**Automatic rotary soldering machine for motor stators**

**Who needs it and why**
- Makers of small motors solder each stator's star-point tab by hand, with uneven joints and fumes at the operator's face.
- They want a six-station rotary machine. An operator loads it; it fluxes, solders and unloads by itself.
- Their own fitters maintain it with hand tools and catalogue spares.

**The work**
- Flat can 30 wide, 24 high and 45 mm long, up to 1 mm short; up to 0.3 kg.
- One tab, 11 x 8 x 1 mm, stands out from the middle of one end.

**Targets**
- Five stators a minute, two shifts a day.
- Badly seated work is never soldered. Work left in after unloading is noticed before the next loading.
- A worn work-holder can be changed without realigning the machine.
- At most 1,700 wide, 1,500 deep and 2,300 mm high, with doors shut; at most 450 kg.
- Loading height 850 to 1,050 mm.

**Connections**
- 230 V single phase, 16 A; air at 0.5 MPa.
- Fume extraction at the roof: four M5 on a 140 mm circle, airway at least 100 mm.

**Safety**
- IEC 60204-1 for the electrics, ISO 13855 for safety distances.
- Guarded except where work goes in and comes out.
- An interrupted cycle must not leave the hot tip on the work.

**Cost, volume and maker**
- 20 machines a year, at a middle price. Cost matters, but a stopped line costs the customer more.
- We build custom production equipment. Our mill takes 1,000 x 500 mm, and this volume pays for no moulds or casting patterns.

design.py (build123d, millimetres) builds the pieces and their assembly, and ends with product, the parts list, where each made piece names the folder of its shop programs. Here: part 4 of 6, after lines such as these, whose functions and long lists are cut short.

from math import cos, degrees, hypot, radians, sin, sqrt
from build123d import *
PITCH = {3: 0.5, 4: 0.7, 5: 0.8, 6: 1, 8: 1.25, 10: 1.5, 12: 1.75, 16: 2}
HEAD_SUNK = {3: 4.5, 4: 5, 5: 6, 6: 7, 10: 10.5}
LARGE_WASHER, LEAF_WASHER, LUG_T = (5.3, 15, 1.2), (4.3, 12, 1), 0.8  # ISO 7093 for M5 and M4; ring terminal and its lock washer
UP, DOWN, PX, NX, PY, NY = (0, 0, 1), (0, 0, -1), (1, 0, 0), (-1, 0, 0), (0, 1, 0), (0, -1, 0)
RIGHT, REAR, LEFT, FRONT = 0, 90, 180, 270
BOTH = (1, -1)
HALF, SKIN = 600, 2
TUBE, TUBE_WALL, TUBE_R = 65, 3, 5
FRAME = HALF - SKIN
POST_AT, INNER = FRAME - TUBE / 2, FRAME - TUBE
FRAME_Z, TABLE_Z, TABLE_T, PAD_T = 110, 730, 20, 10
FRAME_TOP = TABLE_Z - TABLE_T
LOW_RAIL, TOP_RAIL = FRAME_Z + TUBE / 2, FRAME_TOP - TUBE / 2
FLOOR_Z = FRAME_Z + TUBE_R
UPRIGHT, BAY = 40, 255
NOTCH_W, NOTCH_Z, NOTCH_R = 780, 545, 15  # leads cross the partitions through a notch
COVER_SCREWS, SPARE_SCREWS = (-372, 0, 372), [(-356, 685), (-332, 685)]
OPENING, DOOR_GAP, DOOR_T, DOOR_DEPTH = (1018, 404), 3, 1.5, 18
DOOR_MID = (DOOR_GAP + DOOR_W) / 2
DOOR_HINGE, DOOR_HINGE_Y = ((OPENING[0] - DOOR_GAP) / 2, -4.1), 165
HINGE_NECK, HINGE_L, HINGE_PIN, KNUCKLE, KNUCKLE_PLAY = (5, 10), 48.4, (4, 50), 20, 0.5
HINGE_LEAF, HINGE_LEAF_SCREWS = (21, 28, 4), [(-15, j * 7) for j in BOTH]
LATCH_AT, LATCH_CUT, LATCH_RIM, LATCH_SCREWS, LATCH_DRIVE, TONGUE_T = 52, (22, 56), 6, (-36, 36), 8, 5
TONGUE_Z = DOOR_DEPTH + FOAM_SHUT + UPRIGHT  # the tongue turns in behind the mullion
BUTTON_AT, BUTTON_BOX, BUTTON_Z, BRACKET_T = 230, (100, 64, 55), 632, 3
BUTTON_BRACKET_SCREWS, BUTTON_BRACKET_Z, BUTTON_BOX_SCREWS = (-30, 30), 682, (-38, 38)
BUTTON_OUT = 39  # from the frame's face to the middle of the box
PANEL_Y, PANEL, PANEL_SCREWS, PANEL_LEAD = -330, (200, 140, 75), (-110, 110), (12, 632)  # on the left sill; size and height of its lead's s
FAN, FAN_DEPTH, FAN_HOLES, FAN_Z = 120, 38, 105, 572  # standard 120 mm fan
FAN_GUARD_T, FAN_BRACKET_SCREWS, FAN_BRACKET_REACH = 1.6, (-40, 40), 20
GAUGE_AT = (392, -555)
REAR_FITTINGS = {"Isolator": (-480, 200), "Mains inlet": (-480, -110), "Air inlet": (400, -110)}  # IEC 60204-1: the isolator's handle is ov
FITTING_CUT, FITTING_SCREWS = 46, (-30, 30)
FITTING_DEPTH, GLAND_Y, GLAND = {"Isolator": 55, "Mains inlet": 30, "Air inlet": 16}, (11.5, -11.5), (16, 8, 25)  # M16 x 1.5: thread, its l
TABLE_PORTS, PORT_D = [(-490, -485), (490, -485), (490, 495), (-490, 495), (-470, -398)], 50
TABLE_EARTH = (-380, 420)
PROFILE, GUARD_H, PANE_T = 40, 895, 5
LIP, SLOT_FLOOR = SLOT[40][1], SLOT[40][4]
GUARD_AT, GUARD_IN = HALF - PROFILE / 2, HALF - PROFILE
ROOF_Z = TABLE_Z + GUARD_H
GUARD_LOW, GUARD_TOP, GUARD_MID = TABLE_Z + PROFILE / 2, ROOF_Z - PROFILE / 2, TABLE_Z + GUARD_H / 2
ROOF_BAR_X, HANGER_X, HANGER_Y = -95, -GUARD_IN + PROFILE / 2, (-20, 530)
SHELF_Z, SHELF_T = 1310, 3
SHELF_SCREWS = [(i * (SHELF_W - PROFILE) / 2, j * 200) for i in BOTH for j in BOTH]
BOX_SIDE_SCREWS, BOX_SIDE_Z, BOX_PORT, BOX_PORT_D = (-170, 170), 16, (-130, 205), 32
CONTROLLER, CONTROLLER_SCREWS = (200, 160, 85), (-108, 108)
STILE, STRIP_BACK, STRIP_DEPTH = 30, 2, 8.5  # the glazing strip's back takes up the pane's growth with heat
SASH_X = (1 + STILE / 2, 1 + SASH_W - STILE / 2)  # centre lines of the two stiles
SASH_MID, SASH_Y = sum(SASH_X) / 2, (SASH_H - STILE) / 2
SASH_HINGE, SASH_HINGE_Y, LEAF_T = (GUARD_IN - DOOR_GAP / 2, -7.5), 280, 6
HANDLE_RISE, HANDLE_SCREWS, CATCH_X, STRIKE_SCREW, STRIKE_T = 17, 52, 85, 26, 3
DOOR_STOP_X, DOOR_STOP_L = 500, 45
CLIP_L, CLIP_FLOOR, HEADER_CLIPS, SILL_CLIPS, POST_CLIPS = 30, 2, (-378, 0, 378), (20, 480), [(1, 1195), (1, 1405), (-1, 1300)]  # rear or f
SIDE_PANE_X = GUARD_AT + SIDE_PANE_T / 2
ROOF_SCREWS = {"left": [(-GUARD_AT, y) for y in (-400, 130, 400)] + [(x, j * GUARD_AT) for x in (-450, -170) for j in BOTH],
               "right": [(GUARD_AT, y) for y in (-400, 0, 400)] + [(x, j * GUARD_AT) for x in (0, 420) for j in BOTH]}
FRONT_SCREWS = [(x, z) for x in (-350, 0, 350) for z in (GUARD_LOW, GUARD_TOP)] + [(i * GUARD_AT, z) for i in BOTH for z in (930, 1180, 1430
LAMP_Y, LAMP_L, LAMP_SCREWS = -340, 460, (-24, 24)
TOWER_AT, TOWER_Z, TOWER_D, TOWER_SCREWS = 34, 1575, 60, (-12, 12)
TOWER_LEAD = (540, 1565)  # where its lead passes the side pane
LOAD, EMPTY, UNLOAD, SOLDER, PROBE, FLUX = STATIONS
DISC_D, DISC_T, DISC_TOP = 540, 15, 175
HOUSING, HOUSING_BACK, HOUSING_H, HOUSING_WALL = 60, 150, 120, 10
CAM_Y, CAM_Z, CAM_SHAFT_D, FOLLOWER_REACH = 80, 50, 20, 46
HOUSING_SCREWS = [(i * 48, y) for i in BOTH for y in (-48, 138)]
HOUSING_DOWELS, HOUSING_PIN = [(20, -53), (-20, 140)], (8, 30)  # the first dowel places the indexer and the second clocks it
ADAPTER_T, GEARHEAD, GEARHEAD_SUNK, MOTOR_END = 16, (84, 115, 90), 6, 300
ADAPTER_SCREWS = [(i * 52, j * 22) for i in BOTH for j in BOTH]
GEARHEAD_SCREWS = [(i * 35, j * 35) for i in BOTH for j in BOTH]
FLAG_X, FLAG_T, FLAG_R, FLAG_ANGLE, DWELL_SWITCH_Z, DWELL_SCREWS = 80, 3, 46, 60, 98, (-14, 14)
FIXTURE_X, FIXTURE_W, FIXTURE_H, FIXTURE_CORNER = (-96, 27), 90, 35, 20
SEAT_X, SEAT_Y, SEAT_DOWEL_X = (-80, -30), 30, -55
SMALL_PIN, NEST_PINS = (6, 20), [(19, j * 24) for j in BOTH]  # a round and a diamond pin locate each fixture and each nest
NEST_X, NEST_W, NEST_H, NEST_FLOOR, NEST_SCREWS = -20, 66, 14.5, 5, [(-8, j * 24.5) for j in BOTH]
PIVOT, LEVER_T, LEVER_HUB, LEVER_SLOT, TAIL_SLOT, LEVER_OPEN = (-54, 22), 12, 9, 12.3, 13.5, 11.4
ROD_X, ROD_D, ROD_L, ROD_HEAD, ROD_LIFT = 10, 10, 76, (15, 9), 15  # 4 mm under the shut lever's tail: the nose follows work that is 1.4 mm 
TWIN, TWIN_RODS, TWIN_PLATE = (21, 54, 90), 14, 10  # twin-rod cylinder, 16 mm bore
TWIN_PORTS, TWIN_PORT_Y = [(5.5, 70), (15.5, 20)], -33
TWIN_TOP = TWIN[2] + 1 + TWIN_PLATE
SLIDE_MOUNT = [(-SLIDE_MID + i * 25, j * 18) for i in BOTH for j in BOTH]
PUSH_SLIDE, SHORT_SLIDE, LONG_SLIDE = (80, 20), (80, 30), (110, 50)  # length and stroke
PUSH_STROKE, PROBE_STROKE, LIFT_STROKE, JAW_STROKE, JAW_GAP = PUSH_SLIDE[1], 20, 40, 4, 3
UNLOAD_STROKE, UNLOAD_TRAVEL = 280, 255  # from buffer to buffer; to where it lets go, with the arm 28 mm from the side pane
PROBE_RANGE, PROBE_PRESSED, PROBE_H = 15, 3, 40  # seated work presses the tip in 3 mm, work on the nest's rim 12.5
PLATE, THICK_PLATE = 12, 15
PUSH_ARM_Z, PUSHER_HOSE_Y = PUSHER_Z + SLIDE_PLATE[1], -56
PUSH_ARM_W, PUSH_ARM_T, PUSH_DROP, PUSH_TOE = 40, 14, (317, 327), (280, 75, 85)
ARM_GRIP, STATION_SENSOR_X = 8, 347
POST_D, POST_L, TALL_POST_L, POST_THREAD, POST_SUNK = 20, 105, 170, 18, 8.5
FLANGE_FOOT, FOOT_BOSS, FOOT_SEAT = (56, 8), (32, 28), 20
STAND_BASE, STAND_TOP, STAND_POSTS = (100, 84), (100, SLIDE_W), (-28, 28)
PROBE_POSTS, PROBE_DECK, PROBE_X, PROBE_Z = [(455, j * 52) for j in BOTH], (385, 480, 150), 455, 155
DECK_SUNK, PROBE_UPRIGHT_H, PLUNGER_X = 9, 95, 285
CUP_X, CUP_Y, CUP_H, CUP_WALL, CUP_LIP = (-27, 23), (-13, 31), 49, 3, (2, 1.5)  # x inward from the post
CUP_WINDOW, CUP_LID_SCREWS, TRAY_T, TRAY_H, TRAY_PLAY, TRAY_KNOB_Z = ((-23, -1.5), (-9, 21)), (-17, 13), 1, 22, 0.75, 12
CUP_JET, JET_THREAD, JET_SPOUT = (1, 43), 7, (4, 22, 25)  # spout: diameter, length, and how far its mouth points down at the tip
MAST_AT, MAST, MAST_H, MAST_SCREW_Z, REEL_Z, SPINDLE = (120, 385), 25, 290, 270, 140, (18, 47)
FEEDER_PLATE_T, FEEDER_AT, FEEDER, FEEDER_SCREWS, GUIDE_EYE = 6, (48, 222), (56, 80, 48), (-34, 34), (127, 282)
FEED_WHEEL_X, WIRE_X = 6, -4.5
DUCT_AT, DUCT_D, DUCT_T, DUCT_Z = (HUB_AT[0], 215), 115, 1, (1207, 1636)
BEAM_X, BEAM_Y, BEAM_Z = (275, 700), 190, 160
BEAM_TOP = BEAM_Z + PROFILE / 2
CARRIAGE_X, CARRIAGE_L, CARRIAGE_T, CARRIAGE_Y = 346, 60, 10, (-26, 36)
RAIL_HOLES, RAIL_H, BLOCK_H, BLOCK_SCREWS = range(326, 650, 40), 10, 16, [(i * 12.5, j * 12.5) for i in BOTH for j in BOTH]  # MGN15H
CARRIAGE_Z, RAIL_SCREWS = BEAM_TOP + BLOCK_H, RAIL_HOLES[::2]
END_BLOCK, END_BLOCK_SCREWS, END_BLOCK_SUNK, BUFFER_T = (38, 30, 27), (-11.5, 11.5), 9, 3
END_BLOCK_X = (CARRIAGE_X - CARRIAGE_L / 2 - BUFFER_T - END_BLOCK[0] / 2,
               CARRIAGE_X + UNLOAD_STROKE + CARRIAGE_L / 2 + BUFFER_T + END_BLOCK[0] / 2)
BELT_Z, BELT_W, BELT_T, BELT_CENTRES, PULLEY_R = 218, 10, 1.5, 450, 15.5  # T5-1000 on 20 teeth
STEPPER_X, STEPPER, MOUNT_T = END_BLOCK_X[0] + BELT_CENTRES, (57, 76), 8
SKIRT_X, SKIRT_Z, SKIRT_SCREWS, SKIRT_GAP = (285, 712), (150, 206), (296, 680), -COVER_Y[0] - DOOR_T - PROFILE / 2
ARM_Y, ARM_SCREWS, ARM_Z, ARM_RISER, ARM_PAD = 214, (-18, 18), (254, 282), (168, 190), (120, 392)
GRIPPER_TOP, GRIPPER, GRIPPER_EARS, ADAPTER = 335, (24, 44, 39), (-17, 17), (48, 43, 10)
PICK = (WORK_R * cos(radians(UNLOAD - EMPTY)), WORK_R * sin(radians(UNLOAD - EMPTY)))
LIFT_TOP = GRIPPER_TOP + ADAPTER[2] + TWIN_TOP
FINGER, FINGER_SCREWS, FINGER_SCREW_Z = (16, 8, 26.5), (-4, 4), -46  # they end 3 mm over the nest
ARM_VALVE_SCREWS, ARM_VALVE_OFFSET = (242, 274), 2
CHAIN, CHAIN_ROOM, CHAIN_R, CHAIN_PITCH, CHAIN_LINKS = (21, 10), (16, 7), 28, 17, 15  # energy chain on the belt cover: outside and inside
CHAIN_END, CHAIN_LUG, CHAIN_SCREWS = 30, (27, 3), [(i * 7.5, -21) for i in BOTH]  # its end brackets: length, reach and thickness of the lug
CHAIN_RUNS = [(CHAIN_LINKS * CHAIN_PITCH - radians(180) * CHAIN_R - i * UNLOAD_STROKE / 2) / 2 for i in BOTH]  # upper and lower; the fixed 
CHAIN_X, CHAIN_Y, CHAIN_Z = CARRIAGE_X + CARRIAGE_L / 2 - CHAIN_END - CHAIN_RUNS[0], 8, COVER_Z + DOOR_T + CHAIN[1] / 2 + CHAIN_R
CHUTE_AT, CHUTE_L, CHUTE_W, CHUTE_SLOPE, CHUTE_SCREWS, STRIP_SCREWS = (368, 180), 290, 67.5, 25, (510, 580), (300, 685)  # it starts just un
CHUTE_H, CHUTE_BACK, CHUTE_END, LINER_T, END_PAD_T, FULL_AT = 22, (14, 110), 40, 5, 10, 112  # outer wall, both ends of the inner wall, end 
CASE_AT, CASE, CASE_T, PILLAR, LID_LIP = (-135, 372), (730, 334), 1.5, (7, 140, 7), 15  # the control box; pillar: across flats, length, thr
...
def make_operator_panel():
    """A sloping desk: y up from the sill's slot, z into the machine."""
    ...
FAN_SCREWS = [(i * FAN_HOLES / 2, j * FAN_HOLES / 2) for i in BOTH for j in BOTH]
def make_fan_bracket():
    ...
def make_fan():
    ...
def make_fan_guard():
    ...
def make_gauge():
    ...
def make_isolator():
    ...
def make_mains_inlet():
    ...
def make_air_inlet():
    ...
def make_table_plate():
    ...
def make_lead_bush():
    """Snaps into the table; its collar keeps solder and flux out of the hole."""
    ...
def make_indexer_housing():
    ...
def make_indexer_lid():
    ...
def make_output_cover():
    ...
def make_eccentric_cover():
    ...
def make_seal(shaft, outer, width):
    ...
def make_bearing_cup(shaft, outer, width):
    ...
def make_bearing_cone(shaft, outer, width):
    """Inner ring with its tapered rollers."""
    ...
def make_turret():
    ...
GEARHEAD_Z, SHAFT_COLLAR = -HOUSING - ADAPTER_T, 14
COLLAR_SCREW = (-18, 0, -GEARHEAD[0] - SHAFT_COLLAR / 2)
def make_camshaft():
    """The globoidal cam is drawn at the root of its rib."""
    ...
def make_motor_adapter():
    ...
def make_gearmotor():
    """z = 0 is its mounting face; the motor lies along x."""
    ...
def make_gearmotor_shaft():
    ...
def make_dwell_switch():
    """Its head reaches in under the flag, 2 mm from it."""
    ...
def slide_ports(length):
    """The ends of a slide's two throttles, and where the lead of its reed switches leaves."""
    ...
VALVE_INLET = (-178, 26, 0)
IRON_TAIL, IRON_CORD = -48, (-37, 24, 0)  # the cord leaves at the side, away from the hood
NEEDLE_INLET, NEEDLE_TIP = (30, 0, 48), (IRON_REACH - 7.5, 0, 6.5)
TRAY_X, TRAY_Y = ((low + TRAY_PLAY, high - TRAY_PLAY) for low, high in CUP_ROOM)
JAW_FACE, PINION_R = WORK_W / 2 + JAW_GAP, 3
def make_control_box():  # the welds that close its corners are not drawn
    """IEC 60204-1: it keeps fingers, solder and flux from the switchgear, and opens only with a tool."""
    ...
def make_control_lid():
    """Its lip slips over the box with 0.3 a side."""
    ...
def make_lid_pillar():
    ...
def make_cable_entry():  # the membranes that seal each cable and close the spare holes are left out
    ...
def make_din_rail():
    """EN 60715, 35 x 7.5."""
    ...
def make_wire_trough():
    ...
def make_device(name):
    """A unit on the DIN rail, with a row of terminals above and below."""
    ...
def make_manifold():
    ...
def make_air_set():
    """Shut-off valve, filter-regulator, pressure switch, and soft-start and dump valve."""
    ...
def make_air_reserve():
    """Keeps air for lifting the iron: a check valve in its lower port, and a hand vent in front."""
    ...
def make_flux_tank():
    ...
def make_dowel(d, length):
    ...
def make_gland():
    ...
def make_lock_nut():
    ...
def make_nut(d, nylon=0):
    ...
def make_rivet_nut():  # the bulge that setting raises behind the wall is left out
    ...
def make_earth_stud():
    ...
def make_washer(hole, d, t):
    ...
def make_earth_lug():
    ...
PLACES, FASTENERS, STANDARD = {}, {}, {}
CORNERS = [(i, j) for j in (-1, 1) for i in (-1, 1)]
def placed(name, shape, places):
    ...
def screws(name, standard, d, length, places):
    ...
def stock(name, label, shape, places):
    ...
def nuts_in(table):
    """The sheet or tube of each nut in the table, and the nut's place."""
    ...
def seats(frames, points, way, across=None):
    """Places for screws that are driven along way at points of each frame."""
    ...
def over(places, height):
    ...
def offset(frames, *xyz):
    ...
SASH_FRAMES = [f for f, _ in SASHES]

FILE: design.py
SASH_HINGES = [f * Pos(SASH_HINGE[0], j * SASH_HINGE_Y, SASH_HINGE[1]) for f in SASH_FRAMES for j in BOTH]
HANDLES = [f * Pos(SASH_X[0], hand * HANDLE_RISE) for f, hand in SASHES]
DOOR_SWITCHES = [f * at((CATCH_X, hand * (GUARD_LOW - GUARD_MID), PROFILE), UP, (hand, 0, 0)) for f, hand in SASHES]
DOOR_STOPS = [f * Pos(hand * (DOOR_STOP_X - CATCH_X), 0) for f, (_, hand) in zip(DOOR_SWITCHES, SASHES)]
STRIKES = [f * Pos(CATCH_X, -hand * SASH_Y, STILE) for f, hand in SASHES]
DOOR_HINGES = [f * Pos(DOOR_HINGE[0], j * DOOR_HINGE_Y, DOOR_HINGE[1]) for f in DOORS for j in BOTH]
LEAF_SEATS = seats(DOOR_HINGES, lift(HINGE_LEAF_SCREWS, DOOR_T - DOOR_HINGE[1]), DOWN)
LATCHES = offset(DOORS, LATCH_AT, 0)
SKIN_SEATS = seats(DOORS[::2], SKIN_SCREWS, UP) + seats([REAR_COVER], REAR_SCREWS, UP)
PARTITION_SEATS = seats([ELECTRIC, AIR], PARTITION_SCREWS, DOWN)
FITTINGS = {name: REAR_COVER * Pos(*xy) for name, xy in REAR_FITTINGS.items()}
GLANDS = [FITTINGS[name] * Pos(0, y, FITTING_DEPTH[name]) for name in ("Isolator", "Mains inlet") for y in GLAND_Y]
DUCT = Pos(*DUCT_AT, 0)
PANE_CLIPS = ([at((SIDE_PANE_X, y, ROOF_Z - PROFILE), DOWN, PY) for y in HEADER_CLIPS] + [at((SIDE_PANE_X, y, TABLE_Z + PROFILE), UP, NY) for y in SILL_CLIPS]
              + [at((SIDE_PANE_X, j * GUARD_IN, z), (0, -j, 0), (0, 0, -j)) for j, z in POST_CLIPS])
NUTS = {  # hammer nuts, each on the face of its profile and lying across the slot
    "hanger": seats([WORLD], [(-GUARD_IN, y, GUARD_TOP) for y in HANGER_Y], NX, UP),
    "shelf": seats([SHELF], lift(SHELF_SCREWS, 0), DOWN, PX),
    "roof": [at((x, y, ROOF_Z), UP, PX if abs(x) == GUARD_AT else PY) for half in ROOF_SCREWS.values() for x, y in half],
    "front": [at((x, -HALF, z), NY, PX if abs(x) == GUARD_AT else UP) for x, z in FRONT_SCREWS],
    "lamp": seats([LAMP], [(0, y, 0) for y in LAMP_SCREWS], UP, PX),
    "tower": seats([TOWER], [(0, 0, z) for z in TOWER_SCREWS], NX, PY),
    "hinge": seats(SASH_FRAMES, [(GUARD_AT, j * SASH_HINGE_Y, 0) for j in BOTH], UP, PX),
    "switch": seats(DOOR_SWITCHES, [(0, 0, 0)], DOWN, PY),
    "stop": seats(DOOR_STOPS, [(0, 0, 0)], DOWN, PY),
    "panel": seats([PANEL_FRAME], [(x, 0, 0) for x in PANEL_SCREWS], UP, PY),
    "end block": seats([BEAM], [(x + s, 0, BEAM_TOP) for x in END_BLOCK_X for s in END_BLOCK_SCREWS], DOWN, PY),
    "strip": seats([BEAM], [(x, PROFILE / 2, BEAM_Z) for x in CHUTE_SCREWS + STRIP_SCREWS], NY, UP),
    "skirt": seats([BEAM], [(x, -PROFILE / 2, BEAM_Z) for x in SKIRT_SCREWS], PY, UP),
    "rail": seats([BEAM], [(x, 0, BEAM_TOP) for x in RAIL_SCREWS], DOWN, PY),
    "leaf": seats(SASH_FRAMES, [(SASH_X[1], j * SASH_HINGE_Y, 0) for j in BOTH], UP, PX),
    "handle": seats(HANDLES, [(0, j * HANDLE_SCREWS, 0) for j in BOTH], UP, PX),
    "strike": seats(STRIKES, [(STRIKE_SCREW, 0, 0)], DOWN, PY)}

GUARD_NUT_USES = ("shelf", "roof", "lamp", "tower", "hinge", "switch", "stop", "panel", "front")
PUSH_ARMS = over(PUSH_FEET, PUSH_ARM_Z)
PROBE_DECK_FRAME = station(PROBE) * Pos(PROBE_X, 0, POST_L)
PROBE_ARM = PROBE_FRAME * Pos(0, 0, TWIN_TOP + PROBE_STROKE)
PLUNGER = PROBE_ARM * Pos(PROBE_X - PLUNGER_X, 0, PLATE)
LEVERS = [f * at((PIVOT[0], 0, PIVOT[1]), NY, PX) for f in FIXTURES]
RODS = offset(FIXTURES, ROD_X, 0)
SEAT_PINS = [offset(FIXTURES, SEAT_DOWEL_X, j * SEAT_Y, -DISC_T) for j in BOTH]  # the round pins, then the diamond pins
NEST_SEAT_PINS = [[f * Pos(x, y, FIXTURE_H + NEST_H) * Rot(180, 0, 0) for f in FIXTURES] for x, y in NEST_PINS]
HOUSING_PINS = [HUB * Pos(x, y, -TABLE_T) for x, y in HOUSING_DOWELS]
STAND_POST_FRAMES = [s * Pos(x, 0, THICK_PLATE) for s in STANDS for x in STAND_POSTS]
PINK_POSTS = [station(PROBE) * Pos(*xy) for xy in PROBE_POSTS] + offset(FLANGE_FEET[2:], 0, 0, FOOT_SEAT)
TALL_POSTS = offset(FLANGE_FEET[:2], 0, 0, FOOT_SEAT)
POST_GRIP = THICK_PLATE - POST_SUNK
CLAMPS = NOZZLES + [IRON]
GEAR = CAM * Pos(0, 0, GEARHEAD_Z)
ADAPTER_FRAME = CAM * Pos(0, 0, -HOUSING) * Rot(180, 0, 0)
DWELL_SWITCH = CAM * Pos(0, DWELL_SWITCH_Z - CAM_Z, HOUSING)
CAM_ENDS = [CAM, CAM * Rot(180, 0, 0)]
SMALL_BEARINGS = [f * Pos(0, 0, 34) for f in CAM_ENDS] + [HUB * Pos(0, 0, 28) * Rot(180, 0, 0)]
CARRIAGE = BEAM * Pos(CARRIAGE_X, 0, CARRIAGE_Z)
ARM = TRAVEL * at((CARRIAGE_X, ARM_Y + PLATE, CARRIAGE_Z + CARRIAGE_T), NY, PX)
ARM_VALVES = TRAVEL * at((CARRIAGE_X + CARRIAGE_L / 2, ARM_Y + PLATE / 2, sum(ARM_VALVE_SCREWS) / 2), PX, PY)
BELT_CLAMP_FRAME = BEAM * at((CARRIAGE_X, -PULLEY_R - BELT_T, BELT_Z), NY, PX)
FLAG_FRAME = CARRIAGE * at((0, CARRIAGE_Y[0], CARRIAGE_T / 2), NY, PX)
END_BLOCKS = [BEAM * Pos(x, 0, BEAM_TOP) for x in END_BLOCK_X]
PULLEYS = [BEAM * Pos(x, 0, BELT_Z) for x in (END_BLOCK_X[0], STEPPER_X)]
END_SWITCHES = [BEAM * at((CARRIAGE_X + s, -PROFILE / 2, BEAM_Z), NY, PX) for s in (0, UNLOAD_STROKE)]
FINGERS = [j * at((0, JAW_FACE, FINGER_SCREW_Z), PY, NX) for j in JAWS]
GRIP_ADAPTER = TRAVEL * Pos(*PICK, GRIPPER_TOP)
DIN, TROUGH = (ELECTRIC * Pos(0, z, SKIN + CASE_T) for z in (DIN_Z, TROUGH_Z))
PILLARS = seats([CASE_FRAME], lift(CASE_SCREWS, CASE_T), DOWN)
EARTH_STUDS = {  # welded to each sheet; the lug's tail points to -y
    "Floor-1": at((-445, 400, FLOOR_Z + SKIN), UP, NX), "Electrics plate-1": ELECTRIC * at((-450, 590, SKIN), UP, PY),
    "Control box-1": CASE_FRAME * at((-325, -72, CASE_T), UP, NX), "Control lid-1": CASE_LID * at((-325, 120, CASE_T), UP, PX),
    "Box base-1": BOX_FRAME * at((-165, 130, SKIN), UP, NX), "Rear cover-1": REAR_COVER * at((-340, 0, SKIN), UP, NX),
    **{f"Cabinet door-{k + 1}": DOORS[k] * at((455, -hand * 100, DOOR_T), UP, (hand, 0, 0)) for k, hand in ((2, 1), (3, -1))}}
EARTH_LUGS = over(EARTH_STUDS.values(), LUG_T) + [at((*TABLE_EARTH, FRAME_TOP), DOWN, PX)]
MULLIONS = [Rot(0, 0, s) * Pos(HALF - TONGUE_Z + UPRIGHT / 2, 0, FRAME_Z + TUBE) for s in (LEFT, RIGHT)]
FAN_GUARDS = [FAN_FRAME * Pos(0, 0, z) for z in (FAN_DEPTH, -BRACKET_T - FAN_GUARD_T)]
STATION_SENSOR = station(EMPTY) * Pos(STATION_SENSOR_X, 0, PUSH_ARM_Z + PUSH_ARM_T)
ARC_SEATS = seats([STROKE_SLIDE], lift(SLIDE_MOUNT[2:], -PLATE), UP)
TRAY = CUP_FRAME * Pos(0, 0, THICK_PLATE)
TRAY_KNOB = TRAY * at((sum(TRAY_X) / 2, TRAY_Y[0], TRAY_KNOB_Z), NY)
CHUTE_SENSOR = CHUTE_FRAME * Pos(FULL_AT, CHUTE_W / 2, CHUTE_H)
CARRIAGE_SEATS = seats([CARRIAGE], lift(BLOCK_SCREWS, CARRIAGE_T), DOWN)
HANGER_SEATS = over(NUTS["hanger"], PROFILE / 2 + SLOT_FLOOR)
MANIFOLD_FRAME, AIR_SET_FRAME = AIR * Pos(*MANIFOLD_AT, SKIN), AIR * Pos(*AIR_SET_AT, SKIN)
RESERVE_FRAME = AIR * Pos(*RESERVE_AT, SKIN) * Rot(0, 0, 90)
TANK = Pos(*TANK_AT, FLOOR_Z + SKIN)
CAP, DOME, GRUB = "ISO4762", "ISO7380", "ISO4026"


def on_rail(name):
    return [DIN * Pos(DEVICES[name][0], 0)]


def end_screws(rails, reach):
    return [r * at((0, 0, i * reach), (0, 0, i)) for r in rails for i in BOTH]


# ================================================================ words for the product
def copies(name, *numbers):
    return [f"{name}-{n}" for n in numbers or range(1, len(PLACES[name]) + 1)]


def every(*names):
    return [c for name in names for c in copies(name)]


def share(k, parts, *names):
    """The kth of several equal shares of each piece's copies."""
    return [c for name in names for n in [len(PLACES[name]) // parts] for c in copies(name)[k * n:(k + 1) * n]]


def place_of(copy):
    name, _, number = copy.rpartition("-")
    return PLACES[name][int(number) - 1]


def nuts_of(name, table, host):
    return [copy for copy, (owner, _) in zip(copies(name), nuts_in(table)) if owner == host]


def put(what, way=UP, travel=150, frame=WORLD):
    return [{"put": what, "from": heading(frame, way), "travel": travel}]


def each(what, way=UP, travel=150):
    """Each copy comes from that way of its own frame; those that come from one side share a step."""
    ways = {}
    for copy in what:
        ways.setdefault(heading(place_of(copy), way), []).append(copy)
    return [{"put": group, "from": w, "travel": travel} for w, group in ways.items()]


def drive(*names):
    return [step for name in names for step in tighten(copies(name))]


def tighten(what):
    return each(what, UP, max(int(FASTENERS[c.rpartition("-")[0]].split("x")[1]) for c in what) + 12)


def reach_in(what, *moves):
    """Screws that are brought in round a corner."""
    return [{"put": what, "path": list(moves)}]


def twist(what):
    """Hammer nuts drop into their slots and take a quarter turn."""
    return [{"put": [c], "from": axis, "travel": 14, "turn": {"at": point(place_of(c), 0, 0, 0), "axis": axis, "angle": 90}}
            for c in what for axis in [heading(place_of(c), UP)]]


def group(name, steps, way=UP, travel=150, frame=WORLD):
    return [{"group": name, "steps": steps}] + put(["@" + name], way, travel, frame)


def joint(name, kind, on, moves, frame, way, reach=None, **more):
    return {"name": name, "type": kind, "on": on, "moves": moves, "at": point(frame, 0, 0, 0), "axis": heading(frame, way),
            **({"range": reach} if reach else {}), **more}


def made(folder, material, finish, **more):
    return {"folder": folder, "material": material, "finish": finish, **more}


def bought(name, finish, grams, material="steel", make=None, *sizes, **more):
    piece = {"bought": name, "finish": finish, "material": material, "grams": grams, **more}
    if make:
        HOLES.clear()
        make(*sizes)
        piece["threads"] = piece.get("threads", []) + [
            {"male": False, "d": h["d"], "pitch": PITCH[h["d"]], "from": h["at"], "to": tuple(Vector(h["at"]) + Vector(h["way"]) * h["depth"])}
            for h in HOLES if h["kind"] == "tap"]
    return piece


def male(d, z0, z1):
    return [{"male": True, "d": d, "pitch": PITCH[d], "from": (0, 0, z0), "to": (0, 0, z1)}]


def gland_threads(name):
    return [{"male": False, "d": GLAND[0], "pitch": 1.5, "from": (0, y, FITTING_DEPTH[name]), "to": (0, y, FITTING_DEPTH[name] - GLAND[1] - 3)} for y in GLAND_Y]


# ================================================================ leads and hoses
TAKEN = {}  # terminals, ports and lanes already in use


def turn_of(key):
    TAKEN[key] = TAKEN.get(key, -1) + 1
    return TAKEN[key]


def laid(d, corners, body="frame"):
    """Points along straight runs whose corners are bent to four diameters."""
    p = [Vector(c) for c in corners]
    ways = [(b - a).normalized() for a, b in zip(p, p[1:])]
    through = [(p[0], ways[0])]
    for corner, before, after in zip(p[1:], ways, ways[1:]):
        cut = 4 * d * (before - after).length / (before + after).length
        if cut > 0.1:
            through += [(corner - before * cut, before), (corner + after * cut, after)]
    return [[body, [round(v, 2) for v in a], [round(v, 4) for v in way]] for a, way in through + [(p[-1], ways[-1])]]


def spot(body, frame, xyz, way):
    return [body, point(frame, *xyz), heading(frame, tuple(Vector(way).normalized()))]


def terminal(name, edge=1):
    """The next free terminal on the upper or lower edge of a unit."""
    n = turn_of((name, edge))
    if name == "Manifold":
        return point(MANIFOLD_FRAME, 10 * (n // 2 % 22) - 105, edge * MANIFOLD[1] / 2, 12 + 10 * (n % 2))
    x, w, h, _ = DEVICES[name]
    row, column = divmod(n, int((w - 12) / 6.5) + 1)
    return point(DIN, x - w / 2 + 6 + 6.5 * column, edge * h / 2, 14 + 8 * row)


def entry(end):
    """The inner end of the next free hole in the cable entry that serves a terminal."""
    x = -end[1]
    k = min(range(len(ENTRY_X)), key=lambda k: abs(ENTRY_X[k] - x) + 1000 * (TAKEN.get(("entry", k), 0) == len(ENTRY_HOLES) - 1))
    return point(ENTRIES[k], *ENTRY_HOLES[turn_of(("entry", k))], -CASE_T - 6)


def below(start, end):
    """Under the table to a point, in a lane high enough to pass through the partitions' notch."""
    x, y, z = start
    drop = []
    if not NOTCH_Z < z < FRAME_TOP - TUBE:
        z = NOTCH_Z + 30 + 9 * (turn_of("lane") % 6)
        drop = [(x, y, z)]
    dogleg = [(x, end[1], z)] if min(abs(y - end[1]), abs(x - end[0])) > 60 else []
    return [*drop, *dogleg, (end[0], end[1], z), end]


def lead(d, finish, corners, unit=None, loop=()):
    """A loose loop, then laid corners; with a unit, it goes on from the last corner to a terminal, through the control box's top if it is electric."""
    tail = []
    if unit:
        end = terminal(unit)
        if unit in DEVICES:
            end, tail = entry(end), [["frame", end, DOWN]]
        corners = [*corners, *below(corners[-1], end)]
    return {"d": d, "finish": finish, "through": [*loop, *(laid(d, corners) if corners else []), *tail]}


def link(d, finish, a, b):
    """Between two units, through the trough."""
    start, end = terminal(a, -1), terminal(b, -1)
    z = TROUGH_Z - 14 + 4 * (turn_of("trough") % 6)
    return lead(d, finish, [start, (*start[:2], z), (*end[:2], z), end])


def port(hole, dx=0, dy=0, rise=30):
    return hole[0] + dx, hole[1] + dy, TABLE_Z + rise


def spread(hole):
    """The next free place round the middle of a hole in the table."""
    a = radians(60 * turn_of(hole))
    return port(hole, 5.5 * cos(a), 5.5 * sin(a))


def from_gland(k):
    """Out of a mains fitting, and straight on until there is room to bend."""
    x, y, z = point(GLANDS[k], 0, 0, -GLAND[1] - 3)
    return [(x, y, z), (x, FRAME - 115, z)]


def earth_wires():
    """From the inlet and from each earthed piece to the earth terminals."""
    green, unit = "#9bbf30 plastic", "Earth terminals"
    floor, plate, case, lid, box, cover, *doors, table = ([point(lug, 0, -y, 2.2) for y in (16, 45)] for lug in EARTH_LUGS)
    hole, opening, supply = port(TABLE_PORTS[3], 0, 2), point(BOX_FRAME, BOX_PORT[0], BOX_PORT[1] + 8, 50), from_gland(3)[0]
    return [lead(5, green, [supply, (supply[0], 440, supply[2])], unit), *[lead(3, green, wire, unit) for wire in (floor, plate, cover, [*table, (*table[1][:2], 660)])],
            *[lead(3, green, [], None, [["frame", wire[0], UP], ["frame", terminal(unit, -1), UP]]) for wire in (case, lid)],
            lead(3, green, [*box, (box[1][0], *opening[1:]), opening, (*opening[:2], SHELF_Z - 60), (-526, 548, 1150), (-526, 548, 880), (*hole[:2], 800)], unit),
            *[lead(3, green, [(-524, hand * 524, 330)], unit, [[f"door {k}", door[0], DOWN]]) for k, hand, door in zip((3, 4), BOTH, doors)]]

def leads():
    black, grey, blue, orange, clear = "black rubber", "grey plastic", "#8fb4d8 plastic", "#f0962e plastic", "#eeeeee plastic"
    io, air, safety, two_hand = "Terminal strip", "Manifold", "Safety relay", "Two-hand relay"
    front_left, front_right, rear_right, rear_left, flux_port = TABLE_PORTS
    slide_leads = (4, blue, air), (4, blue, air), (2.5, black, io)
    found = [
        lead(7, black, from_gland(2) + from_gland(1)[::-1]), lead(7, black, from_gland(0), "Breaker"),
        link(4, black, "Breaker", "Contactor"), link(4, black, "Contactor", "Inverter"), link(4, black, "Breaker", "Power supply"),
        link(3, blue, safety, two_hand), link(3, blue, "Power supply", safety), link(3, blue, "Power supply", "PLC"), link(3, blue, "Power supply", io), link(3, blue, safety, "Contactor"),
        link(3, blue, safety, io), link(3, blue, "Contactor", "Feeder driver"), link(3, blue, "Contactor", "Unloader driver"), link(3, blue, "Power supply", "Contactor"),
        *[link(3, blue, two_hand, unit) for unit in ("Inverter", "Feeder driver", "Unloader driver", io)],
        *[link(3, grey, "PLC", unit) for unit in ("Inverter", "Feeder driver", "Unloader driver", safety, two_hand)], link(6, grey, "PLC", io),
        lead(7, black, [point(HUB, -179, 215, CAM_Z - 18)], "Inverter"),
        lead(3, black, [point(DWELL_SWITCH, 0, 9, 9), point(DWELL_SWITCH, 0, 30, 9), port(LEAD_HOLES["dwell"], rise=DWELL_SWITCH_Z + 30)], io),
        lead(5, black, [point(FEEDER_FRAME, -2, -21, 20)], "Feeder driver"), lead(3, black, [point(FEEDER_FRAME, 5, -21, 20)], io),
        lead(5, black, [point(BEAM, *p) for p in ((STEPPER_X - STEPPER[0] / 2, 0, 128), (480, 0, 128), (440, -20, 112), (402, -20, 112), (370, -2, 85))], "Unloader driver"),
        lead(2.5, black, [point(BEAM, *p) for p in ((440, 60, 70), (370, 45, 70), (370, 5, 70))], io, [spot("frame", CHUTE_SENSOR, (0, 6, -10), DOWN)]),
        lead(3, black, [point(EYE_BLOCK, -29, 20, 9), point(EYE_BLOCK, -29, 20, -100), port(LEAD_HOLES["eye"])], io),
        lead(4, blue, [point(CUP_FRAME, CUP_JET[0], CUP_Y[1] + 8, CUP_JET[1]), port(LEAD_HOLES["cup"], rise=FOOT_SEAT + TALL_POST_L + CUP_JET[1])], air),
        lead(2.5, black, [port(LEAD_HOLES[EMPTY], 4.5, -2.5, 50)], io, [spot("pusher 2", STATION_SENSOR, (0, -10, 7), NY), spot("frame", PUSH_FEET[1], (-15, -70, 120), (1, 0, -1))]),
        lead(3, black, [point(FAN_FRAME, -FAN / 2, 30, 20), point(FAN_FRAME, -100, 30, 20)], io),
        lead(6, grey, [point(PANEL_FRAME, 0, PANEL_LEAD[1] - GUARD_LOW, z) for z in (8, 150)], "PLC"),
        lead(3, black, [point(LAMP, 0, -32, -2), (ROOF_BAR_X, -558, ROOF_Z - PROFILE - 2), (-552, -558, ROOF_Z - PROFILE - 2), (-552, -552, 800), port(front_left, -8, -8)], io),
        lead(4, grey, [(HALF + 3, GUARD_AT - 12, TOWER_LEAD[1]), (HALF + 3, *TOWER_LEAD), (548, *TOWER_LEAD), (548, TOWER_LEAD[0], 820),
                       port(rear_right, 10, -8)], io)]
    for box in BUTTONS:  # the start button and the stop button of each box
        for s, unit in ((3, two_hand), (-3, safety)):
            found.append(lead(4, black, [point(box, s, 0, BRACKET_T), point(box, s, 0, -17), point(box, s, 60, -17), (point(box, 0, 0, 0)[0] * 0.8 + s, -480, BUTTON_Z - 17)], unit))
    for k, (switch, hole) in enumerate(zip(DOOR_SWITCHES, (rear_left, front_left, rear_right, rear_left))):
        hand = SASHES[k][1]
        found.append(lead(3, black, [point(switch, hand * 14, 5, 3), point(switch, hand * 330, 5, 4), port(hole, 6 * k - 9, 10, 25)], io))
    for k, switch in enumerate(END_SWITCHES):
        found.append(lead(2.5, black, [point(switch, -14, 0, 2.5), point(switch, -26, 0, 2.5), point(switch, -26 - 34 * k, -28 + 14 * k, 4),
                                       *[point(END_SWITCHES[0], 0, -14, 4)] * k, point(BEAM, 300 + 4 * k, -46, 105)], io))
    for slide in PUSH_SLIDES:  # both ports and the reed switches of each cylinder
        for k, ((x, y, z), kind) in enumerate(zip(slide_ports(PUSH_SLIDE[0]), slide_leads)):
            found.append(lead(*kind[:2], [point(slide, x, y, z), point(slide, x, 5 * (k - 1) - PUSHER_HOSE_Y, z)], kind[2]))
    found += [lead(4, blue, [point(PROBE_FRAME, x, TWIN_PORT_Y, z)], air) for x, z in TWIN_PORTS] + [lead(2.5, black, [point(PROBE_FRAME, 9.5, -28.5, 38)], io)]
    plunger = [spot("probe", PLUNGER, *s) for s in (((0, 0, PROBE_H), UP), ((-20, 0, PROBE_H + 20), NX), ((-90, -10, 2), (-4, -1, 0)), ((-125, -28, 2), (-3, -1, 0)))]
    found.append(lead(2.5, black, [point(PROBE_FRAME, TWIN[0] / 2, TWIN_PORT_Y - 6, TWIN[2])], io, plunger))
    for slide, (length, _), hole in zip(SLIDES, (SHORT_SLIDE, LONG_SLIDE), (flux_port, LEAD_HOLES["solder"])):
        for k, (end, kind) in enumerate(zip(slide_ports(length), slide_leads)):
            found.append(lead(*kind[:2], [spread(hole)], kind[2], [spot("frame", slide, end, PY), spot("frame", slide, (end[0] - 18, 56 + 4 * k, -4), (-1, 0, -1))]))
    for k, (end, kind) in enumerate(zip(slide_ports(SHORT_SLIDE[0]), slide_leads)):
        found.append(lead(*kind[:2], [spread(LEAD_HOLES["solder"])], kind[2], [spot("head", STROKE_SLIDE, end, PY), spot("frame", station(SOLDER), (612 - 6 * k, 26, 210 - 8 * k), DOWN)]))
    for k, valve in enumerate(VALVES):  # flux from the tank, along the front of the cabinet and clear of the control box; and pilot air
        tank, (x, y, _), z = point(TANK, 20 - 40 * k, 0, 182), port(flux_port, -12, 10 * k - 5), FRAME_TOP - TUBE - 15
        top = [spot("flux", valve, (VALVE_INLET[0] + 8, 48, -24), DOWN), spot("flux", valve, (VALVE_INLET[0] + 16, 10, -48), NY)] if k else []
        run = [(x, y, TABLE_Z + 30), (x, y, z), (x + 60, 8 * k - 368, z), (tank[0], 8 * k - 368, z), (*tank[:2], z), tank]
        found.append(lead(4, clear, run, None, [spot("flux", valve, VALVE_INLET, PY), *top]))
        found.append(lead(4, blue, [port(flux_port, 12, 10 * k - 12)], air,
                          [spot("flux", valve, (-122, 0, -13), DOWN), spot("flux", station(FLUX), (600, 40 - 85 * k, 150 + 60 * k), DOWN)]))
    box_port = point(BOX_FRAME, *BOX_PORT, 0)
    for k, unit in enumerate(("Contactor", "PLC", None)):  # heater supply, its signals, and heater with thermocouple
        x, y, socket = box_port[0] + 8 * (k - 1), box_port[1], point(BOX_FRAME, -80 + 30 * k, CONTROLLER[1] / 2, 45)
        inside = [(x, y, SHELF_Z - 60), (x, y, socket[2]), (socket[0], socket[1] + 45, socket[2]), socket]
        if unit:
            x0, y0, _ = port(rear_left, 12 * k - 6, -10)
            found.append(lead(6, grey, [*inside[::-1], (-545 + 8 * k, 548, 1150), (-545 + 8 * k, 548, 880), (x0, y0, 800)], unit))
        else:
            found.append(lead(6, black, [(-150, y, 1200), (x, y, 1200), *inside[1:]], None, [spot("stroke", IRON, IRON_CORD, PY), spot("frame", station(SOLDER), (590, 20, 350), (0.3, 1, 1))]))
    eye = (GUIDE_EYE[0], GUIDE_EYE[1], FEEDER_PLATE_T + 35)
    guide = (FEEDER_AT[0] + WIRE_X, FEEDER_AT[1], FEEDER_PLATE_T + FEEDER[2] - 1)
    found.append(lead(1, "tin", [], None, [spot("frame", FEED, (20, REEL_Z - 16, 25), (3, 4, 0.4)), spot("frame", FEED, (eye[0] + 4, eye[1] - 3, eye[2]), (3, 4, 0)),
                                            spot("frame", FEED, (eye[0], eye[1] + 5, eye[2]), NX), spot("frame", FEED, (guide[0], guide[1] + 27, guide[2]), NY)]))
    needle_way = tuple(Vector(NEEDLE_TIP) - Vector(NEEDLE_INLET))
    found.append(lead(3, clear, [], None, [spot("frame", FEED, (guide[0], guide[1] - 27, guide[2]), NY), spot("frame", FEED, (62, 172, 72), (1, 0, 1)),
                                           spot("frame", FEED, (80, 215, 92), PY), spot("stroke", IRON, NEEDLE_INLET, needle_way)]))
    for i, d, unit, y, bend in ((1, 4, air, 4.5, 21), (-1, 5, io, -1.5, 15)):  # air and signals reach the carriage through the energy chain; beyond its ends they lie still
        valve, turn, z = Vector(point(CHAIN_FRAME.inverse() * ARM_VALVES, ARM_VALVE_OFFSET + i * 5.5, 5, 42)), CHAIN_RUNS[1] + CHAIN_END + 8, -CHAIN_R
        top = Vector(valve.X, y, CHAIN_R)
        crest = (valve + top) / 2 + Vector(PX) * (top - valve).length / 2
        moving = [spot("carriage", CHAIN_FRAME, *s) for s in ((valve, PX), (crest, top - valve), (top, NX), ((0, y, CHAIN_R), NX))]
        fixed = [spot("frame", CHAIN_FRAME, *s) for s in (((-CHAIN_R, y, 0), DOWN), ((0, y, z), PX), ((turn, y, z), PX), ((turn + bend, y - bend, z), NY))]
        back = [point(BEAM, x, CHAIN_Y + y - 2 * bend, CHAIN_Z + z) for x in (CHAIN_X + turn, 356 + 4 * i)]
        found.append(lead(d, black, [*back, point(BEAM, 300 + 4 * i, -56 + 2 * (1 - i), CHAIN_Z + z)], unit, moving + fixed))
    for k in range(6):  # hoses of lift and gripper, and the leads of their reed switches, to the valves on the arm
        x, y, z = 172 + 4.5 * k, ARM_Y - 4, ARM_Z[1] + 2.5 + 4.2 * (k // 2)
        top, valve = ARM_Y + 3 + 5 * (k % 2), CARRIAGE_X + CARRIAGE_L / 2 + 12 + 7 * (k // 2)
        along = [point(TRAVEL, *p) for p in ((x, y, z + 4), (215, y, z + 4), (250, top, z), (valve, top, z + 2), (valve, top, sum(ARM_VALVE_SCREWS) / 2 + 11))]
        if k in (0, 1, 4):
            d, finish, start = (4, orange, point(LIFT, TWIN_PORTS[k][0], TWIN_PORT_Y, TWIN_PORTS[k][1])) if k < 2 else (2.5, black, point(LIFT, 9.5, -28.5, 38))
            rise = [start, (*start[:2], TABLE_Z + LIFT_TOP + 10), point(TRAVEL, x, y, LIFT_TOP + 28)]
            found.append({"d": d, "finish": finish, "through": laid(d, rise + along, "carriage")})
        else:
            d, finish, start = (4, orange, 12 * k - 30) if k < 4 else (2.5, black, 0)
            found.append({"d": d, "finish": finish, "through": [spot("lift", GRIP, (-GRIPPER[0] / 2, start, -20), NX), spot("carriage", TRAVEL, (125 + 8 * k, 185, 385), (1, 0, 1)),
                                                                *laid(d, [point(TRAVEL, x, y, 350), *along], "carriage")]})
    supply, out = point(AIR_SET_FRAME, AIR_SET[0] / 2, 0, 30), point(AIR_SET_FRAME, -AIR_SET[0] / 2, 0, 30)
    feed, plug = point(MANIFOLD_FRAME, -90, -MANIFOLD[1] / 2, 30), FITTINGS["Air inlet"]
    found += [lead(8, blue, [point(plug, 0, 0, 16), point(plug, 0, 0, 70), (supply[0], supply[1] + 45, supply[2]), supply]),
              lead(8, blue, [out, (out[0], feed[1], out[2]), feed]),
              lead(4, blue, [point(MANIFOLD_FRAME, 50, -MANIFOLD[1] / 2, 24), point(MANIFOLD_FRAME, 50, -60, 24), point(RESERVE_FRAME, RESERVE_PORTS[0], 26, 24)]),  # to the iron's reserve
              lead(4, blue, [point(RESERVE_FRAME, RESERVE_PORTS[1], 26, 24), point(MANIFOLD_FRAME, MANIFOLD[0] / 2, -25, 24)]),  # and from it to the iron's valve
              lead(4, blue, [point(TANK, 0, 25, 182), point(TANK, 0, 25, 250), point(MANIFOLD_FRAME, -60, -73, 15), point(MANIFOLD_FRAME, -60, -MANIFOLD[1] / 2, 15)]),
              lead(4, blue, [(GAUGE_AT[0], GAUGE_AT[1] + 22, FRAME_Z + TUBE + 28), (GAUGE_AT[0], -505, FRAME_Z + TUBE + 28), (520, -480, 125), (520, 0, 125), (350, 60, 125), (300, 290, 125), point(AIR_SET_FRAME, -40, -20, 21)]),
              lead(7, grey, [point(MANIFOLD_FRAME, -MANIFOLD[0] / 2, 25, 15), (292, 100, MANIFOLD_AT[1] + 25)], "PLC"),
              lead(4, black, [point(MANIFOLD_FRAME, -MANIFOLD[0] / 2, -10, 15), (292, 70, MANIFOLD_AT[1] - 10)], two_hand),
              lead(3, black, [point(AIR_SET_FRAME, -50, 50, 36), point(AIR_SET_FRAME, -50, 75, 36), point(AIR_SET_FRAME, -50, 75, 80)], safety)]
    return found + earth_wires()


if __name__ == "__main__":
    assembly = Compound(children=[
        *placed("Frame post", make_frame_post(), [Pos(i * POST_AT, j * POST_AT, FRAME_Z) * Rot(0, 0, 90 - 90 * i) for i, j in CORNERS]),  # Frame post
        *placed("Foot plate", make_foot_plate(), [Pos(i * POST_AT, j * POST_AT, FRAME_Z - PAD_T) for i, j in CORNERS]),  # Foot plate
        *stock("Foot nut", "ISO4032 M16", make_nut(16), [Pos(i * POST_AT, j * POST_AT, FRAME_Z) for i, j in CORNERS]),  # Foot nut
        *placed("Top pad", make_top_pad(), [Pos(i * POST_AT, j * POST_AT, FRAME_TOP - PAD_T) for i, j in CORNERS]),  # Top pad
        *placed("Plain rail", make_plain_rail(), [along_side(s, x, z) for x, z in ((POST_AT, LOW_RAIL), (POST_AT, TOP_RAIL), (BAY, TOP_RAIL)) for s in (LEFT, RIGHT)]),  # Plain rail
        *placed("Cover rail", make_cover_rail(), [along_side(REAR, POST_AT, z) for z in (LOW_RAIL, TOP_RAIL)]),  # Cover rail
        *placed("Gauge rail", make_gauge_rail(), [along_side(FRONT, POST_AT, LOW_RAIL)]),  # Gauge rail
        *placed("Button rail", make_button_rail(), [along_side(FRONT, POST_AT, TOP_RAIL)]),  # Button rail
        *placed("Floor", make_floor(), [Pos(0, 0, FLOOR_Z)]),  # Floor
        *placed("Upright", make_upright(), [Pos(i * BAY, j * (INNER - UPRIGHT / 2), FLOOR_Z + SKIN) * Rot(0, 0, 90 - 90 * i) for i, j in CORNERS]),  # Upright
        *placed("Mullion", make_mullion(), MULLIONS),  # Mullion
        *placed("Rivet nut", make_rivet_nut(), [place for _, place in nuts_in(RIVET_NUTS)]),  # Rivet nut
        *placed("Levelling foot", make_levelling_foot(), [Pos(i * POST_AT, j * POST_AT) for i, j in CORNERS]),  # Levelling foot
        *placed("Lock nut", make_lock_nut(), [Pos(i * POST_AT, j * POST_AT, FRAME_Z - PAD_T - 8) for i, j in CORNERS]),  # Lock nut
        *placed("Electrics plate", make_electrics_plate(), [ELECTRIC]),  # Electrics plate
        *placed("Air plate", make_air_plate(), [AIR]),  # Air plate
        *placed("Edge trim", make_edge_trim(), offset([ELECTRIC, AIR], 0, NOTCH_Z)),  # Edge trim
        *placed("Partition washer", make_washer(*LARGE_WASHER), PARTITION_SEATS),  # Partition washer
        *screws("Partition screw", DOME, 5, 12, over(PARTITION_SEATS, LARGE_WASHER[2])),  # Partition screw
        *placed("Control box", make_control_box(), [CASE_FRAME]),  # Control box
        *placed("Cable entry", make_cable_entry(), ENTRIES),  # Cable entry
        *placed("Lid pillar", make_lid_pillar(), PILLARS),  # Lid pillar
        *placed("Control lid", make_control_lid(), [CASE_LID]),  # Control lid
        *screws("Lid screw", DOME, 4, 8, over(PILLARS, PILLAR[1] + CASE_T)),  # Lid screw
        *placed("DIN rail", make_din_rail(), [DIN]),  # DIN rail
        *placed("Wire trough", make_wire_trough(), [TROUGH]),  # Wire trough
        *placed("Earth terminals", make_device("Earth terminals"), on_rail("Earth terminals")),  # Earth terminals
        *placed("Breaker", make_device("Breaker"), on_rail("Breaker")),  # Breaker
        *placed("Contactor", make_device("Contactor"), on_rail("Contactor")),  # Contactor
        *placed("Inverter", make_device("Inverter"), on_rail("Inverter")),  # Inverter
        *placed("Power supply", make_device("Power supply"), on_rail("Power supply")),  # Power supply
        *placed("Safety relay", make_device("Safety relay"), on_rail("Safety relay")),  # Safety relay
        *placed("Two-hand relay", make_device("Two-hand relay"), on_rail("Two-hand relay")),  # Two-hand relay
        *placed("Feeder driver", make_device("Feeder driver"), on_rail("Feeder driver")),  # Feeder driver
        *placed("Unloader driver", make_device("Unloader driver"), on_rail("Unloader driver")),  # Unloader driver
        *placed("PLC", make_device("PLC"), on_rail("PLC")),  # PLC
        *placed("Terminal strip", make_device("Terminal strip"), on_rail("Terminal strip")),  # Terminal strip
        *placed("Valve manifold", make_manifold(), [MANIFOLD_FRAME]),  # Valve manifold
        *placed("Air set", make_air_set(), [AIR_SET_FRAME]),  # Air set
        *placed("Air reserve", make_air_reserve(), [RESERVE_FRAME]),  # Air reserve
        *placed("Flux tank", make_flux_tank(), [TANK]),  # Flux tank
        *screws("Panel screw", DOME, 4, 8, seats([DIN], [(x, 0, 1) for x in DIN_SCREWS], DOWN) + seats([TROUGH], [(x, 0, 2) for x in DIN_SCREWS], DOWN)),  # Panel screw
        *screws("Air unit screw", DOME, 4, 8, seats([MANIFOLD_FRAME], lift(MANIFOLD_SCREWS, 4), DOWN) + seats([AIR_SET_FRAME], lift(AIR_SET_SCREWS, 4), DOWN)
                + seats([RESERVE_FRAME], [(x, 0, 4) for x in RESERVE_SCREWS], DOWN)
                + seats([TANK], [(0, y, 4) for y in TANK_SCREWS], DOWN)),  # Air unit screw
        *placed("Earth stud", make_earth_stud(), EARTH_STUDS.values()),  # Earth stud
        *placed("Earth lug", make_earth_lug(), EARTH_LUGS),  # Earth lug
        *placed("Earth washer", make_washer(4.3, 8, LUG_T), over(EARTH_LUGS, LUG_T)),  # Earth washer
        *stock("Earth nut", "ISO4032 M4", make_nut(4), over(EARTH_LUGS[:-1], 2 * LUG_T)),  # Earth nut
        *screws("Earth screw", DOME, 4, 10, over(EARTH_LUGS[-1:], 2 * LUG_T)),  # Earth screw
        *placed("Fan bracket", make_fan_bracket(), [FAN_FRAME * Pos(0, 0, -BRACKET_T)]),  # Fan bracket
        *placed("Button bracket", make_button_bracket(), BUTTONS),  # Button bracket
        *screws("Bracket screw", DOME, 5, 12, seats([FAN_FRAME], [(x, FRAME_TOP - TUBE - FAN_Z - BRACKET_T, FAN_BRACKET_REACH) for x in FAN_BRACKET_SCREWS], PY)
                + seats(BUTTONS, [(x, BUTTON_OUT - BRACKET_T, BUTTON_BRACKET_Z - BUTTON_Z) for x in BUTTON_BRACKET_SCREWS], PY)),  # Bracket screw
        *placed("Fan", make_fan(), [FAN_FRAME]),  # Fan
        *placed("Fan guard", make_fan_guard(), FAN_GUARDS),  # Fan guard
        *screws("Fan screw", CAP, 4, 50, seats(FAN_GUARDS[:1], lift(FAN_SCREWS, FAN_GUARD_T), DOWN)),  # Fan screw
        *stock("Fan nut", "ISO10511 M4", make_nut(4, 1.8), seats(FAN_GUARDS[1:], lift(FAN_SCREWS, 0), UP)),  # Fan nut
        *placed("Button base", make_button_base(), offset(BUTTONS, 0, 0, BRACKET_T)),  # Button base
        *placed("Button lid", make_button_lid(), offset(BUTTONS, 0, 0, BRACKET_T)),  # Button lid
        *placed("Start button", make_push_button(shrouded=True), [b * Pos(i * BUTTON_BOX[0] / 4, 0, BRACKET_T + BUTTON_BOX[2]) for b, i in zip(BUTTONS, (-1, 1))]),  # Start button
        *placed("Stop button", make_push_button(), [b * Pos(i * BUTTON_BOX[0] / 4, 0, BRACKET_T + BUTTON_BOX[2]) for b, i in zip(BUTTONS, BOTH)]),  # Stop button
        *screws("Button box screw", DOME, 4, 12, seats(BUTTONS, [(x, 0, 0) for x in BUTTON_BOX_SCREWS], UP)),  # Button box screw
        *screws("Spare screw", DOME, 5, 10, seats([WORLD], [(x, -FRAME, z) for x, z in SPARE_SCREWS], PY)),  # Spare screw
        *placed("Pressure gauge", make_gauge(), [Pos(*GAUGE_AT, FRAME_Z + TUBE)]),  # Pressure gauge
        *placed("Side skin", make_side_skin(), DOORS[:1]),  # Side skin
        *placed("Left skin", make_left_skin(), DOORS[2:3]),  # Left skin
        *placed("Rear cover", make_rear_cover(), [REAR_COVER]),  # Rear cover
        *placed("Skin washer", make_washer(*LARGE_WASHER), SKIN_SEATS),  # Skin washer
        *screws("Skin screw", DOME, 5, 12, over(SKIN_SEATS, LARGE_WASHER[2])),  # Skin screw
        *placed("Operator panel", make_operator_panel(), [PANEL_FRAME]),  # Operator panel
        *screws("Operator panel screw", DOME, 5, 12, over(NUTS["panel"], LEAF_T)),  # Operator panel screw
        *placed("Isolator", make_isolator(), [FITTINGS["Isolator"]]),  # Isolator
        *placed("Mains inlet", make_mains_inlet(), [FITTINGS["Mains inlet"]]),  # Mains inlet
        *stock("Gland", "GLAND M16", make_gland(), GLANDS),  # Gland
        *placed("Air inlet", make_air_inlet(), [FITTINGS["Air inlet"]]),  # Air inlet
        *screws("Fitting screw", DOME, 4, 8, seats(FITTINGS.values(), [(x, 0, -4) for x in FITTING_SCREWS], UP)),  # Fitting screw
        *placed("Cabinet door", make_cabinet_door(), offset(DOORS, DOOR_MID, 0)),  # Cabinet door
        *placed("Door hinge", make_door_hinge(), DOOR_HINGES),  # Door hinge
        *placed("Door hinge leaf", make_door_hinge_leaf(), DOOR_HINGES),  # Door hinge leaf
        *placed("Door leaf washer", make_washer(*LEAF_WASHER), LEAF_SEATS),  # Door leaf washer
        *screws("Door leaf screw", DOME, 4, 6, over(LEAF_SEATS, LEAF_WASHER[2])),  # Door leaf screw
        *stock("Hinge pin", "ISO2338 4x50", make_dowel(*HINGE_PIN), [h * at((0, -HINGE_PIN[1] / 2, 0), PY) for h in DOOR_HINGES]),  # Hinge pin
        *placed("Door foam", make_door_foam(), over(DOORS[::2], TONGUE_Z - UPRIGHT)),  # Door foam
        *placed("Latch case", make_latch_case(), LATCHES),  # Latch case
        *screws("Latch case screw", DOME, 4, 6, seats(LATCHES, [(0, y, DOOR_T) for y in LATCH_SCREWS], DOWN)),  # Latch case screw
        *placed("Latch handle", make_latch_handle(), LATCHES),  # Latch handle
        *placed("Latch tongue", make_latch_tongue(), over(LATCHES, TONGUE_Z)),  # Latch tongue
        *placed("Latch washer", make_washer(*LARGE_WASHER), over(LATCHES, TONGUE_Z + TONGUE_T)),  # Latch washer
        *screws("Latch screw", DOME, 5, 10, over(LATCHES, TONGUE_Z + TONGUE_T + LARGE_WASHER[2])),  # Latch screw
        *placed("Table plate", make_table_plate(), [Pos(0, 0, FRAME_TOP)]),  # Table plate
        *placed("Lead bush", make_lead_bush(), [Pos(x, y, TABLE_Z) for x, y, _ in LEAD_HOLES.values()]),  # Lead bush
        *screws("Table screw", CAP, 10, 20, [Pos(i * POST_AT, j * POST_AT, TABLE_Z - HEAD_SUNK[10]) for i, j in CORNERS]),  # Table screw

        *placed("Indexer housing", make_indexer_housing(), [HUB]),  # Indexer housing
        *placed("Indexer lid", make_indexer_lid(), [HUB * Pos(0, HOUSING_BACK)]),  # Indexer lid
        *placed("Output cover", make_output_cover(), [HUB * Pos(0, 0, HOUSING_H)]),  # Output cover
        *placed("Eccentric cover", make_eccentric_cover(), over(CAM_ENDS, HOUSING)),  # Eccentric cover
        *placed("Output seal", make_seal(40, 55, 8), [HUB * Pos(0, 0, HOUSING_H + 4)]),  # Output seal

        *placed("Input seal", make_seal(20, 35, 7), over(CAM_ENDS, HOUSING - 1)),  # Input seal
        *placed("Small bearing cup", make_bearing_cup(25, 52, 16), SMALL_BEARINGS),  # Small bearing cup
        *placed("Small bearing cone", make_bearing_cone(25, 52, 16), SMALL_BEARINGS),  # Small bearing cone
        *placed("Large bearing cup", make_bearing_cup(40, 68, 19), [HUB * Pos(0, 0, 94)]),  # Large bearing cup
        *placed("Large bearing cone", make_bearing_cone(40, 68, 19), [HUB * Pos(0, 0, 94)]),  # Large bearing cone
        *placed("Turret", make_turret(), [HUB]),  # Turret
        *placed("Camshaft", make_camshaft(), [CAM]),  # Camshaft
        *stock("Indexer dowel", "ISO2338 8x30", make_dowel(*HOUSING_PIN), HOUSING_PINS),  # Indexer dowel
        *screws("Underside screw", CAP, 8, 35, seats([HUB], lift(HOUSING_SCREWS, -TABLE_T), UP) + seats([station(PROBE)], lift(PROBE_POSTS, -TABLE_T), UP)
                + seats([WORLD], [(*MAST_AT, FRAME_TOP)], UP)),  # Underside screw
        *placed("Motor adapter", make_motor_adapter(), [ADAPTER_FRAME]),  # Motor adapter
        *screws("Adapter screw", CAP, 6, 20, seats([ADAPTER_FRAME], lift(ADAPTER_SCREWS, ADAPTER_T - HEAD_SUNK[6]), DOWN)),  # Adapter screw
        *placed("Gearmotor", make_gearmotor(), [GEAR]),  # Gearmotor
        *placed("Gearmotor shaft", make_gearmotor_shaft(), [GEAR]),  # Gearmotor shaft
        *screws("Collar screw", GRUB, 5, 8, seats([GEAR], [COLLAR_SCREW], PX)),  # Collar screw
        *screws("Gearmotor screw", CAP, 6, 90, seats([GEAR], lift(GEARHEAD_SCREWS, GEARHEAD_SUNK - GEARHEAD[0]), UP)),  # Gearmotor screw
        *placed("Dwell switch", make_dwell_switch(), [DWELL_SWITCH]),  # Dwell switch
        *screws("Dwell switch screw", CAP, 4, 12, seats([DWELL_SWITCH], [(x, 0, 4) for x in DWELL_SCREWS], DOWN)),  # Dwell switch screw
